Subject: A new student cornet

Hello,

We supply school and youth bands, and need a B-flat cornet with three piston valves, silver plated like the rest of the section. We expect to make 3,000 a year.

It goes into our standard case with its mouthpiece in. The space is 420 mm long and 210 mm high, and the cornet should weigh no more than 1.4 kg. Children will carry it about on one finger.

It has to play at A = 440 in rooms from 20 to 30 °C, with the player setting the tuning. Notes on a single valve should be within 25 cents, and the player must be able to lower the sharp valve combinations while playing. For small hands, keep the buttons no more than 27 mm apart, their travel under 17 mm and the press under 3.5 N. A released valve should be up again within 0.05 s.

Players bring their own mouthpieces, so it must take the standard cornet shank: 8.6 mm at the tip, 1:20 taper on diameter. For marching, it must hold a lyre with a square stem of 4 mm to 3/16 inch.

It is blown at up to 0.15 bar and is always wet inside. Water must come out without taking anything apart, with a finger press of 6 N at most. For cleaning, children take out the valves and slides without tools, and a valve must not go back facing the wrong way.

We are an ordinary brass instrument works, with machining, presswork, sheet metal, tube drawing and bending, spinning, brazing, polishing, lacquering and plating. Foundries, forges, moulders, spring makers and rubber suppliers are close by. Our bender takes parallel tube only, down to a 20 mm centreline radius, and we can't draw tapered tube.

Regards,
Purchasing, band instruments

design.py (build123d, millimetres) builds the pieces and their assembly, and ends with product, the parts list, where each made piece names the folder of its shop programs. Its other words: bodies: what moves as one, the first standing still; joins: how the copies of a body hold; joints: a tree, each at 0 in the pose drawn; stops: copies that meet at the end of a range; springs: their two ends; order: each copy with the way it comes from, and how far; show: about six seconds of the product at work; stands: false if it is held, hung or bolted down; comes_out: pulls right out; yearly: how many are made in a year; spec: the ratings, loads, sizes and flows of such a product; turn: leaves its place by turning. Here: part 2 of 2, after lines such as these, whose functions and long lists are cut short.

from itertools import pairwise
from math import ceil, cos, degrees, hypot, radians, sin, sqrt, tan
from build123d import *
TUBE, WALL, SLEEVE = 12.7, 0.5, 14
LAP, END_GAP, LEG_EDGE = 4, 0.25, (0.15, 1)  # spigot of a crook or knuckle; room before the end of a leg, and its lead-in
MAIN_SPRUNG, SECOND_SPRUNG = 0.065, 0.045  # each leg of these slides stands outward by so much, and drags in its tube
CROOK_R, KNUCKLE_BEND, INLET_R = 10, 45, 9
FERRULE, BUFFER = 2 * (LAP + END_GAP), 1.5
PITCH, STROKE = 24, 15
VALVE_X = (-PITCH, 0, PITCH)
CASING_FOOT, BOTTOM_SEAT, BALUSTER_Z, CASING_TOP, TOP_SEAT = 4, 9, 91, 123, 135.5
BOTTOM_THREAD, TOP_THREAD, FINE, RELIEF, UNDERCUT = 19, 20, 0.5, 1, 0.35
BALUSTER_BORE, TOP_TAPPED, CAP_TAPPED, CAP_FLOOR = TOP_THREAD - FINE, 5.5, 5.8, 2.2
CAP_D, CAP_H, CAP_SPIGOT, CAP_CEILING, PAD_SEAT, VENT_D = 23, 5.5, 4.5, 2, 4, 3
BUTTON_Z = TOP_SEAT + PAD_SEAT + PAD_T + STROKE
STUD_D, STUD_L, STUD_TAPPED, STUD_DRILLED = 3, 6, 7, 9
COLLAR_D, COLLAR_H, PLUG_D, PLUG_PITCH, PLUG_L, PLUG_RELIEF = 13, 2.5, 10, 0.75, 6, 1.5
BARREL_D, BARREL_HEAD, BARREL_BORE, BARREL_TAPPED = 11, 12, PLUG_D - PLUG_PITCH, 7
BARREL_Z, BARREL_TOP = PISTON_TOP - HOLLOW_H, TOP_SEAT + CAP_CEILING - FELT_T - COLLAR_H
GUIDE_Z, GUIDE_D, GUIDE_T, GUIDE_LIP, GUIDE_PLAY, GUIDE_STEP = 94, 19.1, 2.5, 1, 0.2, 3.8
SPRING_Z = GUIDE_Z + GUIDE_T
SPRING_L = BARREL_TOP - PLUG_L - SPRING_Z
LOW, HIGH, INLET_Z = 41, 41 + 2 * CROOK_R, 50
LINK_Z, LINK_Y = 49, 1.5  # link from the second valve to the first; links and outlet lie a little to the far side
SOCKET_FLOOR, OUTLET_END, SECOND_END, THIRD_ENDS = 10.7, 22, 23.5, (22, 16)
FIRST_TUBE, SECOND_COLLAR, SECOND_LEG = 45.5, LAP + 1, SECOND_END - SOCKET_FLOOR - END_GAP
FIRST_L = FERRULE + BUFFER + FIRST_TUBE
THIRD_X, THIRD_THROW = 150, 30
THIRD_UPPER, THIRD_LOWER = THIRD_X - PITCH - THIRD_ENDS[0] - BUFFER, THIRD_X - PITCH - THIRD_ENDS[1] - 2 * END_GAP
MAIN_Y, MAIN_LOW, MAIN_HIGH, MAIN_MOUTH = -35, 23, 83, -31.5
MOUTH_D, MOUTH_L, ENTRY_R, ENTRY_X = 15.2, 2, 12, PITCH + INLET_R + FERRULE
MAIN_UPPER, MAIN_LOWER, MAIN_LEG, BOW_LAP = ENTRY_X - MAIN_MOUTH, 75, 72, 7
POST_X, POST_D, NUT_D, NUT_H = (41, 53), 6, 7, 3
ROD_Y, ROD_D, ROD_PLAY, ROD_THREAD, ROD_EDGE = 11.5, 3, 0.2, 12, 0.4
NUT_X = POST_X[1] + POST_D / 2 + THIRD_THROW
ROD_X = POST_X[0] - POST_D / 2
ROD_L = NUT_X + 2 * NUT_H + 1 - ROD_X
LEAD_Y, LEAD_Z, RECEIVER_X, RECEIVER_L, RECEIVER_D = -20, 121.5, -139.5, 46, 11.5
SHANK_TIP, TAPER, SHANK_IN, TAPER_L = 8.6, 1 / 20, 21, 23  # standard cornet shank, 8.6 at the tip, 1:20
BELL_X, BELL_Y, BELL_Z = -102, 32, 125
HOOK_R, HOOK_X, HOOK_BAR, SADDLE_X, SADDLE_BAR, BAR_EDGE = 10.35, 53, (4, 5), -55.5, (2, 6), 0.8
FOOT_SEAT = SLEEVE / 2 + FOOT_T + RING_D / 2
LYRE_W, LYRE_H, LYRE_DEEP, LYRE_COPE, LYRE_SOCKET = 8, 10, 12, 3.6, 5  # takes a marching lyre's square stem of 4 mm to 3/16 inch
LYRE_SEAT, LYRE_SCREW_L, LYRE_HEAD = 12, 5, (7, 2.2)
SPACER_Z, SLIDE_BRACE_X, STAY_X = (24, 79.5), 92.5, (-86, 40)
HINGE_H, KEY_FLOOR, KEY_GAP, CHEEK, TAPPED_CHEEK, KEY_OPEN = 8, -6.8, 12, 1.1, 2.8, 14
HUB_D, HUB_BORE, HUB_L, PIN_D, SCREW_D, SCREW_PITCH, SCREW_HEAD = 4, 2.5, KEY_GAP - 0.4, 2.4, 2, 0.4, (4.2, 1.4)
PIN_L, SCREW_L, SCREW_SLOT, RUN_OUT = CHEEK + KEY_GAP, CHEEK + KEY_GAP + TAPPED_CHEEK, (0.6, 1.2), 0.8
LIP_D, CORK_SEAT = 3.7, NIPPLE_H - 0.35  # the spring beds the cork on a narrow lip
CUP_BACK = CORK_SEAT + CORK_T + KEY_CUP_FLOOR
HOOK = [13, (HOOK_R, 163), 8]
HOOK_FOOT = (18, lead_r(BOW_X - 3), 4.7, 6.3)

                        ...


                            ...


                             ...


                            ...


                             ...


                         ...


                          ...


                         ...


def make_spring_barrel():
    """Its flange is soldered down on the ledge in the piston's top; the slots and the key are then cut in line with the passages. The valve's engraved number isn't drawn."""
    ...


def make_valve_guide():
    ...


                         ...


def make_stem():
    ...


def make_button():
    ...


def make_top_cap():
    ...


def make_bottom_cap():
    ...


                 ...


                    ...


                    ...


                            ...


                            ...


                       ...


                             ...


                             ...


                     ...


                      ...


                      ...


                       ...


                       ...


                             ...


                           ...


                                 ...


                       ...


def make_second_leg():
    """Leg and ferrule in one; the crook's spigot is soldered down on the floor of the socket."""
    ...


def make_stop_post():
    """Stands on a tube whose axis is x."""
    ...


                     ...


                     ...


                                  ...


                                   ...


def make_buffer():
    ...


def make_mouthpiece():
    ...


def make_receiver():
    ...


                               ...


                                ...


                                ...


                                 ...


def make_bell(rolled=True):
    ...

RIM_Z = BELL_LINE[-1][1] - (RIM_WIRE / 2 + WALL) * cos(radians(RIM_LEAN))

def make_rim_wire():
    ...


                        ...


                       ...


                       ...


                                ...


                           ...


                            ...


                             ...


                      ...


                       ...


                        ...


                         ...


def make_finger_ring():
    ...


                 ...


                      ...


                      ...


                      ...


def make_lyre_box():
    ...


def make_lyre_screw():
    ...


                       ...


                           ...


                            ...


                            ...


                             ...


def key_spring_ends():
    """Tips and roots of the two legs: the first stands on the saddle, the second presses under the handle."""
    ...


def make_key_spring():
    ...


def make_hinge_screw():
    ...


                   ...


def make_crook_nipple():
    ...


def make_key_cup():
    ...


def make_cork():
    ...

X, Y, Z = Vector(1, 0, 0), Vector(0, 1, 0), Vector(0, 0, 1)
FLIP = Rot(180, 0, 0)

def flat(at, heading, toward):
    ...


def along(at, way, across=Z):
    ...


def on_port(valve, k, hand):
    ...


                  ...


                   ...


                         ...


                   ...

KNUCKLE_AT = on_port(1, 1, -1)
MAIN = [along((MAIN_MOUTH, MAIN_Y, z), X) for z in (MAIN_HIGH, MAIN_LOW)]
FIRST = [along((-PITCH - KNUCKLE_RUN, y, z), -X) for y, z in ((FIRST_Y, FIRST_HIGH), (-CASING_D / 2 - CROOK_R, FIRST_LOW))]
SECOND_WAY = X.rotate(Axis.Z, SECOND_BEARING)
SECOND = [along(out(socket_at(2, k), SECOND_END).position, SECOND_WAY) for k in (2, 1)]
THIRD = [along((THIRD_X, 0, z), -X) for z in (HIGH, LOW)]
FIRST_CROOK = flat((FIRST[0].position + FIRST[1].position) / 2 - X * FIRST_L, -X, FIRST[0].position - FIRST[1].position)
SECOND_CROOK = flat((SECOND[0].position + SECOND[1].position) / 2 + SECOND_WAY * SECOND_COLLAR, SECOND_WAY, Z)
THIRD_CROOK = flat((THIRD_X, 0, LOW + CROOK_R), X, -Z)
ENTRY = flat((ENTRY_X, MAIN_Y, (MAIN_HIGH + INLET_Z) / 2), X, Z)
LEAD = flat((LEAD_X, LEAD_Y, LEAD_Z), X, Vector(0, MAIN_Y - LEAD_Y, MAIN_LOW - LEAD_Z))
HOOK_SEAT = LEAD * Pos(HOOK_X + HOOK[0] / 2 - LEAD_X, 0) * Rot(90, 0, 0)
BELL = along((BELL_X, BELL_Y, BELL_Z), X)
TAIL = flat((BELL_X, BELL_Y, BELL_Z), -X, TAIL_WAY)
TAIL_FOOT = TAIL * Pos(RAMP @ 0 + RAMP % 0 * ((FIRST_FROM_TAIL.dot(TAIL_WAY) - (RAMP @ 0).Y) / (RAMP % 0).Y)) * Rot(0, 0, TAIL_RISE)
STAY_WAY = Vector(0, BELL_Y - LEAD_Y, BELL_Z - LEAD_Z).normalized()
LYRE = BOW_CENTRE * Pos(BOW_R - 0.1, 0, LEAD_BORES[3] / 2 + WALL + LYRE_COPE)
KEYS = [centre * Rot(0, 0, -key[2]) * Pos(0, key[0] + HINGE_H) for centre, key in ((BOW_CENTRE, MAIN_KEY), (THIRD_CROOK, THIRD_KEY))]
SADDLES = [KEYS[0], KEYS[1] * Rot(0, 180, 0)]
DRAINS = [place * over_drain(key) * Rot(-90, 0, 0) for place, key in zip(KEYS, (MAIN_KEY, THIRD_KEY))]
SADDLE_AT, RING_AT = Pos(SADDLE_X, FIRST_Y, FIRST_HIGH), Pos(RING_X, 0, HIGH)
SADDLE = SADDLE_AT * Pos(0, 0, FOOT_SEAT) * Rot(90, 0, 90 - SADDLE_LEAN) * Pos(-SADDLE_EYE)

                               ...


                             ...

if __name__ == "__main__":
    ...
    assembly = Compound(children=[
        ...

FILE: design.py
        on_port(1, 2, -1) * make_elbow_left_half(),  # Elbow left half-1
        on_port(1, 2, 1) * make_elbow_right_half(),  # Elbow right half-1
        on_port(3, 0, 1) * make_inlet_left_half(),  # Inlet left half-1
        on_port(3, 0, -1) * make_inlet_right_half(),  # Inlet right half-1

        Pos(-PITCH, 0, 0) * make_first_piston(),  # First piston-1
        Pos(0, 0, 0) * make_second_piston(),  # Second piston-1
        Pos(PITCH, 0, 0) * make_third_piston(),  # Third piston-1
        *copies(make_spring_barrel(), on_valves(BARREL_Z)),  # Spring barrel
        *copies(make_valve_guide(), on_valves(GUIDE_Z)),  # Valve guide
        *copies(make_valve_spring(), on_valves(SPRING_Z)),  # Valve spring
        *copies(make_stem(), on_valves(BARREL_TOP)),  # Stem
        *copies(make_felt(), on_valves(BARREL_TOP + COLLAR_H)),  # Felt
        *copies(make_top_cap(), on_valves(TOP_SEAT)),  # Top cap
        *copies(make_cap_pad(), on_valves(TOP_SEAT + PAD_SEAT)),  # Cap pad
        *copies(make_button(), on_valves(BUTTON_Z)),  # Button
        *copies(make_bottom_cap(), on_valves(0)),  # Bottom cap
        along((RECEIVER_X + SHANK_IN, LEAD_Y, LEAD_Z), -X) * make_mouthpiece(),  # Mouthpiece-1
        along((RECEIVER_X, LEAD_Y, LEAD_Z), X) * make_receiver(),  # Receiver-1
        LEAD * make_leadpipe_left_half(),  # Leadpipe left half-1
        LEAD * FLIP * make_leadpipe_right_half(),  # Leadpipe right half-1
        HOOK_SEAT * make_hook_foot(),  # Hook foot-1
        HOOK_SEAT * Pos(HOOK[0] / 2, 0, HOOK_FOOT[3] + HOOK_BAR[0] / 2) * Rot(90, 180, 0) * make_finger_hook(),  # Finger hook-1
        LYRE * make_lyre_box(),  # Lyre box-1
        out(LYRE, LYRE_DEEP / 2) * make_lyre_screw(),  # Lyre screw-1
        MAIN[0] * make_upper_main_tube(),  # Upper main tube-1
        MAIN[1] * make_lower_main_tube(),  # Lower main tube-1
        *copies(make_mouth_ring(), MAIN + [s * FLIP for s in SECOND]),  # Mouth ring
        *copies(make_main_leg(), sprung(MAIN, MAIN_SPRUNG, -FERRULE / 2)),  # Main leg
        flat((MAIN_MOUTH - FERRULE / 2, MAIN_Y, MAIN_HIGH + MAIN_SPRUNG), -X, -Z) * make_main_crook(),  # Main crook-1
        ENTRY * make_entry_bow_half(),  # Entry bow half-1
        ENTRY * FLIP * make_entry_bow_inner_half(),  # Entry bow inner half-1
        *copies(make_ferrule(), [along((ENTRY_X, MAIN_Y, INLET_Z), -X), FIRST[0], out(FIRST[1], FIRST_L - FERRULE), *sprung(MAIN, MAIN_SPRUNG, -FERRULE)]),  # Ferrule
        *copies(make_first_tube(), [out(FIRST[0], FERRULE + BUFFER), FIRST[1]]),  # First tube
        *copies(make_first_leg(), [out(place, FERRULE / 2) for place in FIRST]),  # First leg
        *copies(make_crook_half(), [FIRST_CROOK, SECOND_CROOK]),  # Crook half
        *copies(make_crook_inner_half(), [FIRST_CROOK * FLIP, SECOND_CROOK * FLIP]),  # Crook inner half
        *copies(make_second_tube(), [socket_at(2, k) for k in (2, 1)]),  # Second tube
        *copies(make_second_leg(), sprung(SECOND, SECOND_SPRUNG, 0)),  # Second leg
        SECOND_CROOK * Pos(CROOK_R, 0, -TUBE / 2) * FLIP * Rot(0, 0, 90) * make_pull_knob(),  # Pull knob-1
        *copies(make_third_leg(), [out(socket_at(3, k), SOCKET_FLOOR) for k in (1, 2)]),  # Third leg
        *copies(make_stop_post(), [along((x, 0, HIGH), Y, X) for x in POST_X]),  # Stop post
        along((ROD_X, ROD_Y, HIGH), X) * make_stop_rod(),  # Stop rod-1
        *copies(make_stop_nut(), [along((x, ROD_Y, HIGH), X) for x in (NUT_X, NUT_X + NUT_H)]),  # Stop nut
        THIRD[0] * make_upper_third_tube(),  # Upper third tube-1
        THIRD[1] * make_lower_third_tube(),  # Lower third tube-1
        THIRD_CROOK * make_drain_crook_left_half(),  # Drain crook left half-1
        THIRD_CROOK * FLIP * make_drain_crook_right_half(),  # Drain crook right half-1
        along((SLIDE_BRACE_X, 0, LOW), Z, X) * make_slide_brace(),  # Slide brace-1
        *copies(make_buffer(), [out(FIRST[0], FERRULE + BUFFER / 2), out(FIRST[1], FIRST_TUBE + BUFFER / 2), out(THIRD[0], THIRD_UPPER + BUFFER / 2)]),  # Buffer
        SADDLE_AT * make_foot(),  # Foot-1
        RING_AT * make_ring_foot(),  # Ring foot-1
        SADDLE * make_thumb_saddle(),  # Thumb saddle-1
        out(RING_AT, FOOT_SEAT) * Rot(90, 0, 0) * make_finger_ring(),  # Finger ring-1
        TAIL * make_bell_stem_left_half(),  # Bell stem left half-1

        TAIL * FLIP * make_bell_stem_right_half(),  # Bell stem right half-1
        TAIL_FOOT * make_tail_brace(),  # Tail brace-1
        BELL * make_bell(),  # Bell-1
        out(BELL, RIM_Z) * make_rim_wire(),  # Rim wire-1
        *copies(make_main_brace(), [along((x, 0, z), -Y) for z in (MAIN_HIGH, MAIN_LOW) for x in (-PITCH, PITCH)]),  # Main brace
        along((-PITCH, 0, LEAD_Z), -Y) * make_rear_leadpipe_brace(),  # Rear leadpipe brace-1
        along((PITCH, 0, LEAD_Z), -Y) * make_leadpipe_brace(),  # Leadpipe brace-1
        along((-PITCH, 0, BELL_Z), Y) * make_rear_bell_brace(),  # Rear bell brace-1
        along((PITCH, 0, BELL_Z), Y) * make_front_bell_brace(),  # Front bell brace-1
        along((STAY_X[0], LEAD_Y, LEAD_Z), STAY_WAY, X) * make_rear_stay(),  # Rear stay-1
        along((STAY_X[1], LEAD_Y, LEAD_Z), STAY_WAY, X) * make_front_stay(),  # Front stay-1
        KEYS[0] * make_main_key_lever(),  # Main key lever-1
        KEYS[1] * make_third_key_lever(),  # Third key lever-1
        SADDLES[0] * make_main_key_saddle(),  # Main key saddle-1
        SADDLES[1] * make_third_key_saddle(),  # Third key saddle-1
        *copies(make_hinge_tube(), [out(k, -HUB_L / 2) for k in KEYS]),  # Hinge tube

        *copies(make_key_spring(), KEYS),  # Key spring
        *copies(make_hinge_screw(), [s * FLIP * Pos(0, 0, KEY_GAP / 2 + CHEEK) for s in SADDLES]),  # Hinge screw
        DRAINS[0] * make_nipple(),  # Nipple-1
        DRAINS[1] * make_crook_nipple(),  # Crook nipple-1
        *copies(make_cork(), [out(d, CORK_SEAT) for d in DRAINS]),  # Cork
        *copies(make_key_cup(), [out(d, CUP_BACK) for d in DRAINS]),  # Key cup
    ])

BAR, SHEET, CAST, LIGHT = "brass C360", "brass C260", "brass CC754S", "aluminium 6061-T6"
VALVES, ORDINALS = (1, 2, 3), ("First", "Second", "Third")


def made(material, finish, *names, **more):
    return {n: {"folder": n.lower().replace(" ", "_"), "material": material, "finish": finish, **more} for n in names}


def thread(male, d, pitch, z0, z1):
    return {"male": male, "d": d, "pitch": pitch, "from": [0, 0, z0], "to": [0, 0, z1]}


def each(name, *numbers): return [f"{name}-{n}" for n in numbers]
def halves(name, n=1): return [f"{name} left half-{n}", f"{name} right half-{n}"]
def soldered(first, *others): return [[first, other, "solder"] for other in others]
def seamed(pair, *others): return soldered(*pair) + [join for half in pair for join in soldered(half, *others)]
def put(names, towards, travel): return {"put": [names] if isinstance(names, str) else names, "from": towards, "travel": travel}
def group(name, first, *steps): return {"group": name, "steps": [{"put": [first]}, *steps]}
def shells(name, pair, place, *steps): return group(name, pair[0], put(pair[1], way(place, Z), 10), *steps)
def key_seat(n): return [put(NIPPLES[n - 1], way(DRAINS[n - 1], Z), 8), put(KEY_SADDLES[n - 1], way(KEYS[n - 1], Y), 8)]


def water_key(n, lever_copy):
    hinge, drain = KEYS[n - 1], DRAINS[n - 1]
    return [group(f"key {n}", lever_copy, put(f"Hinge tube-{n}", way(hinge, Z), 8), put(f"Key cup-{n}", way(drain, -Z), 8),
                  put(f"Cork-{n}", way(drain, -Z), 8), put(f"Key spring-{n}", way(hinge, Z), 8)),
            put(f"@key {n}", way(hinge, Y), 15), put(f"Hinge screw-{n}", way(SADDLES[n - 1], -Z), 15)]


def slide(name, at, axis, travel, **more):
    return {"name": name, "type": "slide", "on": "body", "moves": name, "at": at, "axis": axis, "range": [0, travel], "comes_out": True, **more}


KEY_NAMES = (("main key", "body", "Main key lever-1"), ("third key", "third slide", "Third key lever-1"))
KEY_SADDLES, NIPPLES = ("Main key saddle-1", "Third key saddle-1"), ("Nipple-1", "Crook nipple-1")
FIRST_HALVES, SECOND_HALVES, ENTRY_HALVES = ([f"{name} half-{n}", f"{name} inner half-{n}"] for name, n in (("Crook", 1), ("Crook", 2), ("Entry bow", 1)))
# From the mouthpiece's throat to the bell's small end. Oil on the pistons and grease on the slides are the seals, and aren't drawn
AIR = {"of": "air", "bar": 0.15, "in": [RECEIVER_X - 26, LEAD_Y, LEAD_Z], "out": [-PITCH - OUTLET_END + 6, LINK_Y, LOW], "bore": 3.5}

product = {
    "name": "B-flat cornet",
    "yearly": 3000,
    "pieces": {
        **made(BAR, "silver", "First casing", "Second casing", "Third casing", threads=[thread(True, BOTTOM_THREAD, FINE, CASING_FOOT, BOTTOM_SEAT - RELIEF)]),
        **made(BAR, "silver", "Bottom cap", threads=[thread(False, BOTTOM_THREAD, FINE, BOTTOM_SEAT, BOTTOM_SEAT - CAP_TAPPED)]),
        **made(BAR, "silver", "Baluster", threads=[thread(False, TOP_THREAD, FINE, TOP_SEAT - BALUSTER_Z, TOP_SEAT - BALUSTER_Z - TOP_TAPPED)]),
        **made(BAR, "silver", "Top cap", threads=[thread(True, TOP_THREAD, FINE, -CAP_SPIGOT, -RELIEF)]),
        **made(BAR, "brass", "Spring barrel", threads=[thread(False, PLUG_D, PLUG_PITCH, BARREL_TOP - BARREL_Z, BARREL_TOP - BARREL_Z - BARREL_TAPPED)]),
        **made(LIGHT, "aluminium", "Stem", threads=[thread(True, PLUG_D, PLUG_PITCH, -PLUG_L, -PLUG_RELIEF),
                                                    thread(False, STUD_D, FINE, BUTTON_Z - BARREL_TOP, BUTTON_Z - BARREL_TOP - STUD_TAPPED)]),
        **made(BAR, "silver", "Button", threads=[thread(True, STUD_D, FINE, -STUD_L, -RELIEF)]),
        **made(BAR, "silver", "Lyre box", threads=[thread(False, STUD_D, FINE, LYRE_DEEP / 2, LYRE_SOCKET / 2)]),
        **made(BAR, "silver", "Lyre screw", threads=[thread(True, STUD_D, FINE, -LYRE_SCREW_L, -RELIEF)]),
        **made(BAR, "silver", "Stop rod", threads=[thread(True, ROD_D, FINE, ROD_L, ROD_L - ROD_THREAD)]),
        **made(BAR, "silver", "Stop nut", threads=[thread(False, ROD_D, FINE, 0, NUT_H)]),
        **made(BAR, "silver", "Mouthpiece", "Receiver", "Mouth ring", "Spacer", "Slide brace", "Main brace", "Leadpipe brace", "Rear leadpipe brace",
               "Rear bell brace", "Front bell brace", "Tail brace", "Rear stay", "Front stay", "Finger ring", "Foot", "Ring foot", "Hook foot", "Pull knob",
               "Nipple", "Crook nipple", "Key cup", "Stop post", "Outlet knuckle", "Upper third knuckle", "Lower third knuckle", "Second tube", "Second leg"),
        **made(SHEET, "silver", "Link", "Knuckle left half", "Knuckle right half", "Elbow left half", "Elbow right half", "Inlet left half", "Inlet right half",
               "Crook half", "Drain crook left half", "Drain crook right half", "Entry bow half", "Main crook", "Leadpipe left half", "Leadpipe right half",
               "Bell stem left half", "Bell stem right half", "Upper main tube", "Lower main tube", "First tube", "Upper third tube", "Lower third tube",
               "Crook inner half", "Entry bow inner half", "Ferrule", "Finger hook", "Thumb saddle", "Hinge tube"),
        **made(SHEET, "silver", "Bell", set=True),
        **made(SHEET, "brass", "Main leg", "First leg", "Third leg", "Rim wire"),
        **made(CAST, "silver", "Main key lever", "Third key lever"),
        **made(CAST, "silver", "Main key saddle", "Third key saddle", threads=[thread(False, SCREW_D, SCREW_PITCH, KEY_GAP / 2 + RUN_OUT, KEY_GAP / 2 + TAPPED_CHEEK)]),
        **made("nickel silver", "nickel", "First piston", "Second piston", "Third piston"),
        **made("PA6", "white plastic", "Valve guide"),
        **made("stainless steel 304", "stainless steel", "Valve spring"),  # wire drawn spring hard
        **made("stainless spring steel 301", "stainless steel", "Key spring"),
        **made("stainless steel 304", "stainless steel", "Hinge screw", threads=[thread(True, SCREW_D, SCREW_PITCH, -SCREW_L, -PIN_L)]),
        **made("felt", "grey felt", "Felt"),
        **made("rubber NBR", "black rubber", "Cap pad"),
        **made("cork", "#5a3a28 cork", "Cork"),
        "Buffer": {"bought": "ORING 12.5x1.5", "finish": "black rubber", "material": "rubber NBR"},
    },
    "bodies": {
        "body": ["Second casing-1"],
        **{f"valve {n}": [f"{o} piston-1", f"Spring barrel-{n}", f"Stem-{n}", f"Felt-{n}", f"Button-{n}"] for n, o in zip(VALVES, ORDINALS)},
        "lyre screw": ["Lyre screw-1"],
        "main slide": ["Main crook-1", *each("Ferrule", 4, 5), *each("Main leg", 1, 2)],
        "first slide": [*FIRST_HALVES, "First tube-1", "Ferrule-3", "First leg-2", "Buffer-2", "Foot-1", "Thumb saddle-1"],
        "second slide": [*SECOND_HALVES, *each("Second leg", 1, 2), "Pull knob-1"],
        "third slide": [*halves("Drain crook"), "Upper third tube-1", "Lower third tube-1", "Slide brace-1", "Ring foot-1", "Finger ring-1",
                        "Stop post-2", "Crook nipple-1", "Third key saddle-1", "Hinge screw-2", "Key spring-2"],
        **{name: [arm, f"Hinge tube-{n}", f"Key cup-{n}", f"Cork-{n}"] for n, (name, _, arm) in enumerate(KEY_NAMES, 1)},
    },
    "joins": [
        # The shells' scarfs are silver brazed with a torch (Ag 212, 800 to 830 C), and don't melt again; the tubes that lap over their ends are soft soldered
        *seamed(halves("Knuckle"), "First casing-1", "Ferrule-2"),
        *seamed(halves("Elbow"), "First casing-1", "First tube-2"),
        *seamed(halves("Inlet"), "Third casing-1", "Ferrule-1"),
        *seamed(ENTRY_HALVES, "Ferrule-1", "Upper main tube-1"),
        *seamed(FIRST_HALVES, "First tube-1", "Ferrule-3"),
        *seamed(SECOND_HALVES, *each("Second leg", 1, 2)),
        *seamed(halves("Drain crook"), "Upper third tube-1", "Lower third tube-1", "Crook nipple-1", "Third key saddle-1"),
        *seamed(halves("Leadpipe"), "Receiver-1", "Lower main tube-1", "Hook foot-1", "Nipple-1", "Main key saddle-1"),
        *seamed(halves("Bell stem"), "Outlet knuckle-1"),
        # Silver brazed with a torch (Ag 156, 620 to 655 C), as the knuckles above are to their casings; the flare before its rim is soldered
        *soldered("Bell-1", *halves("Bell stem")),
        *soldered("First casing-1", "Link-1", *each("Spacer", 1, 2), "Outlet knuckle-1"),
        *soldered("Second casing-1", *each("Link", 1, 2), *each("Spacer", 1, 2, 3, 4), *each("Second tube", 1, 2)),
        *soldered("Third casing-1", "Link-2", *each("Spacer", 3, 4), "Upper third knuckle-1", "Lower third knuckle-1"),
        *soldered("Foot-1", "Thumb saddle-1"), *soldered("Ring foot-1", "Finger ring-1"), *soldered("Hook foot-1", "Finger hook-1"),
        *soldered("Crook half-2", "Pull knob-1"), *soldered("Stop post-1", "Stop rod-1"),
        # Soft soldered, in jigs that hold the slide tubes parallel
        *[[f"{o} casing-1", f"Baluster-{n}", "solder"] for n, o in zip(VALVES, ORDINALS)],
        *[[f"{o} piston-1", f"Spring barrel-{n}", "solder"] for n, o in zip(VALVES, ORDINALS)],
        *soldered("First casing-1", *each("Main brace", 1, 3)),
        *soldered("Third casing-1", *each("Main brace", 2, 4)),
        *soldered("Baluster-1", "Rear leadpipe brace-1", "Rear bell brace-1"),
        *soldered("Baluster-3", "Leadpipe brace-1", "Front bell brace-1"),
        *soldered("Upper main tube-1", "Mouth ring-1", *each("Main brace", 1, 2)),
        *soldered("Lower main tube-1", "Mouth ring-2", *each("Main brace", 3, 4)),
        *soldered("Leadpipe right half-1", "Rear leadpipe brace-1", "Leadpipe brace-1", "Rear stay-1", "Front stay-1", "Lyre box-1"),
        *soldered("Bell stem right half-1", "Rear bell brace-1", "Front bell brace-1", "Rear stay-1", "Front stay-1", "Tail brace-1"),
        *soldered("Bell-1", "Rim wire-1"), *soldered("First tube-2", "Tail brace-1"), *soldered("First tube-1", "Foot-1"),
        *soldered("Ferrule-2", "First leg-1"), *soldered("Ferrule-3", "First leg-2"),
        *soldered("Upper third knuckle-1", "Third leg-1", "Stop post-1"), *soldered("Lower third knuckle-1", "Third leg-2"),
        *[join for n in (1, 2) for join in soldered(f"Ferrule-{n + 3}", "Main crook-1", f"Main leg-{n}") + soldered(f"Second tube-{n}", f"Mouth ring-{n + 2}")],
        *soldered("Upper third tube-1", "Ring foot-1", "Stop post-2", "Slide brace-1"), *soldered("Lower third tube-1", "Slide brace-1"),
        *[join for n, (_, _, arm) in enumerate(KEY_NAMES, 1) for join in (*soldered(arm, f"Hinge tube-{n}", f"Key cup-{n}"), [f"Key cup-{n}", f"Cork-{n}", "glue"])],
        *[[f"Cap pad-{n}", f"Top cap-{n}", "press"] for n in VALVES],
        *[[f"Hinge screw-{n}", saddle, "glue"] for n, saddle in enumerate(KEY_SADDLES, 1)],  # thread locker
        ["Mouthpiece-1", "Receiver-1", "press"],  # a self-holding taper, wedged in by hand and twisted out again
    ],
    "joints": [
        *[{"name": f"valve {n}", "type": "slide", "on": "body", "moves": f"valve {n}", "at": [x, 0, HIGH], "axis": -Z, "range": [0, STROKE]}
          for n, x in zip(VALVES, VALVE_X)],
        slide("main slide", MAIN[0].position, -X, MAIN_LEG - FERRULE, holds_by=["Main leg-1", "Upper main tube-1"]),
        slide("first slide", FIRST[0].position, -X, FIRST_TUBE - LAP - 2, holds_by="hand"),
        slide("second slide", SECOND[0].position, SECOND_WAY, SECOND_LEG + 4, holds_by=["Second leg-1", "Second tube-1"]),
        slide("third slide", THIRD[0].position, X, THIRD_THROW, holds_by="hand", comes_out=False),  # it comes off once the stop nuts are unscrewed
        {"name": "lyre screw", "type": "screw", "on": "body", "moves": "lyre screw", "at": LYRE.position, "axis": way(LYRE, Z), "pitch": FINE,
         "range": [0, 360 * LYRE_SCREW_L / FINE], "comes_out": True},  # run home while no lyre is fitted
        *[{"name": name, "type": "hinge", "on": on, "moves": name, "at": hinge.position, "axis": way(hinge, -Z), "range": [0, KEY_OPEN]}
          for hinge, (name, on, _) in zip(KEYS, KEY_NAMES)],
    ],
    "stops": [
        *[{"joint": f"valve {n}", "at": 0, "between": [f"Felt-{n}", f"Top cap-{n}"]} for n in VALVES],
        *[{"joint": f"valve {n}", "at": STROKE, "between": [f"Button-{n}", f"Cap pad-{n}"]} for n in VALVES],
        {"joint": "lyre screw", "at": 0, "between": ["Lyre screw-1", "Lyre box-1"]},
        {"joint": "main slide", "at": 0, "between": ["Ferrule-4", "Upper main tube-1"]},
        {"joint": "first slide", "at": 0, "between": ["First tube-1", "Buffer-1"]},
        {"joint": "second slide", "at": 0, "between": ["Second leg-1", "Second tube-1"]},
        {"joint": "third slide", "at": 0, "between": ["Upper third tube-1", "Buffer-3"]},
        {"joint": "third slide", "at": THIRD_THROW, "between": ["Stop post-2", "Stop nut-1"]},
        *[{"joint": name, "at": 0, "between": [f"Cork-{n}", NIPPLES[n - 1]]} for n, (name, _, _) in enumerate(KEY_NAMES, 1)],
        *[{"joint": name, "at": KEY_OPEN, "between": [arm, KEY_SADDLES[n - 1]]} for n, (name, _, arm) in enumerate(KEY_NAMES, 1)],
    ],
    "springs": [
        *[{"copy": f"Valve spring-{n}", "from": ["body", [x, 0, SPRING_Z]], "to": [f"valve {n}", [x, 0, SPRING_Z + SPRING_L]]} for n, x in zip(VALVES, VALVE_X)],
        *[{"copy": f"Key spring-{n}", "from": [on, (hinge * Pos(key_spring_ends()[0][0])).position], "to": [name, (hinge * Pos(key_spring_ends()[1][0])).position]}
          for n, hinge, (name, on, _) in zip((1, 2), KEYS, KEY_NAMES)],
    ],
    "order": [
        # Valve block
        {"put": ["First casing-1"]}, put(["Link-1", *each("Spacer", 1, 2)], X, 20), put("Second casing-1", X, 20),
        put(["Link-2", *each("Spacer", 3, 4)], X, 20), put("Third casing-1", X, 20),
        shells("knuckle", halves("Knuckle"), KNUCKLE_AT), put("@knuckle", way(KNUCKLE_AT, X), 30),
        shells("elbow", halves("Elbow"), on_port(1, 2, -1)), put("@elbow", -Y, 30),
        shells("inlet", halves("Inlet"), on_port(3, 0, 1)), put("@inlet", -Y, 30),
        put("Outlet knuckle-1", -X, 30), put(each("Second tube", 1, 2), SECOND_WAY, 30), put(["Upper third knuckle-1", "Lower third knuckle-1"], X, 30),
        put(each("Baluster", *VALVES), Z, 40),
        # Fixed tubing
        put(each("Third leg", 1, 2), X, 30), group("stop", "Stop post-1", put("Stop rod-1", X, 10)), put("@stop", Y, 10),
        put("Ferrule-2", -X, 20), put("First leg-1", -X, 60), put(each("Mouth ring", 3, 4), SECOND_WAY, 10),
        put([*each("Main brace", 1, 2, 3, 4), "Rear leadpipe brace-1", "Leadpipe brace-1"], -Y, 40), put(["Upper main tube-1", "Lower main tube-1"], -Y, 30),
        put(each("Mouth ring", 1, 2), -X, 30), put("Ferrule-1", X, 20), shells("entry bow", ENTRY_HALVES, ENTRY), put("@entry bow", X, 30),
        group("hook", "Hook foot-1", put("Finger hook-1", way(HOOK_SEAT, Z), 10)),
        shells("leadpipe", halves("Leadpipe"), LEAD, put("Receiver-1", -X, 30), put("@hook", way(HOOK_SEAT, Z), 10), put("Lyre box-1", way(LYRE, Z), 4), *key_seat(1)),
        {"put": ["@leadpipe"], "path": [X * (BOW_LAP + 1), X * 30 - Y * 60]},
        # The bell is pushed into the outlet knuckle, and swung against its braces
        put(["Rear bell brace-1", "Front bell brace-1"], Y, 30), put(["Rear stay-1", "Front stay-1"], STAY_WAY, 60),
        group("flare", "Rim wire-1", put("Bell-1", X, 50)), shells("bell", halves("Bell stem"), TAIL, put("@flare", X, 10)),
        {"put": ["@bell"], "turn": {"at": [0, LINK_Y, LOW], "axis": -X, "angle": 4}, "path": [-X * 15, Y * 100]},
        put("Tail brace-1", way(TAIL, Z), 15), put("First tube-2", -X, 60),
        # Slides; all brass is buffed and plated before corks, springs, buffers and valves go in
        group("main slide", "Main crook-1", put(each("Ferrule", 4, 5), X, 15), put(each("Main leg", 1, 2), X, 15)),
        group("saddle", "Foot-1", put("Thumb saddle-1", Z, 10)), group("ring", "Ring foot-1", put("Finger ring-1", Z, 10)),
        shells("first slide", FIRST_HALVES, FIRST_CROOK, put(["First tube-1", "Ferrule-3"], X, 10), put("First leg-2", X, 60),
               put("@saddle", Z, 10), put("Buffer-2", X, 55)),
        shells("second slide", SECOND_HALVES, SECOND_CROOK, put("Pull knob-1", way(SECOND_CROOK, -Z), 10), put(each("Second leg", 1, 2), -SECOND_WAY, 10)),
        shells("third slide", halves("Drain crook"), THIRD_CROOK, *key_seat(2), put("Upper third tube-1", -X, 10), put("Slide brace-1", -Z, 30),
               put("Lower third tube-1", -X, 120), put("@ring", Z, 10), put("Stop post-2", Y, 10), *water_key(2, "Third key lever-1")),
        put("Lyre screw-1", way(LYRE, Z), LYRE_SCREW_L + 0.3), put("Buffer-1", -X, 130), put("Buffer-3", X, 170),
        put("@first slide", -X, 130), put("@second slide", SECOND_WAY, 50), {"put": ["@third slide"], "path": [X * THIRD_LOWER, -Z * 80]},
        put("Stop nut-1", X, 10), put("Stop nut-2", X, 10), put("@main slide", -X, 150),
        *water_key(1, "Main key lever-1"),
        # Valves
        *[step for n, o in zip(VALVES, ORDINALS) for step in (
            group(f"valve {n}", f"{o} piston-1", put(f"Spring barrel-{n}", Z, 10), put(f"Valve guide-{n}", Y, 25), put(f"Valve spring-{n}", Z, 40),
                  put(f"Stem-{n}", Z, 10), put(f"Felt-{n}", Z, 25)), put(f"@valve {n}", Z, 135))],
        put(each("Top cap", *VALVES), Z, 30), put(each("Cap pad", *VALVES), Z, 25), put(each("Button", *VALVES), Z, 10), put(each("Bottom cap", *VALVES), -Z, 10),
        put("Mouthpiece-1", -X, 40),
    ],
    "show": [
        {"move": {"valve 2": STROKE}, "seconds": 0.5},
        {"move": {"valve 2": 0, "valve 1": STROKE}, "seconds": 0.5},
        {"move": {"valve 2": STROKE, "first slide": 10}, "seconds": 0.7},
        {"move": {"valve 2": 0, "valve 3": STROKE, "first slide": 0, "third slide": 15}, "seconds": 0.8},
        {"move": {"valve 2": STROKE, "third slide": 28}, "seconds": 0.7},
        {"move": {"valve 1": 0, "valve 2": 0, "valve 3": 0, "third slide": 0}, "seconds": 0.8},
        {"move": {"main slide": 15}, "seconds": 0.8},
        {"move": {"main key": KEY_OPEN, "third key": KEY_OPEN}, "seconds": 0.6},
        {"move": {"main key": 0, "third key": 0, "main slide": 0}, "seconds": 0.8},
    ],
    "stands": False,
    "spec": {
        "size": [380, None, 187], "grams": 1280,
        "work": [{"drive": f"valve {n}", "by": "finger", "out": f"valve {n}", "travel": STROKE} for n in VALVES],
        "flows": [{**AIR, "open": {f"valve {n}": 0 for n in VALVES}}, {**AIR, "open": {f"valve {n}": STROKE for n in VALVES}}],
    },
}
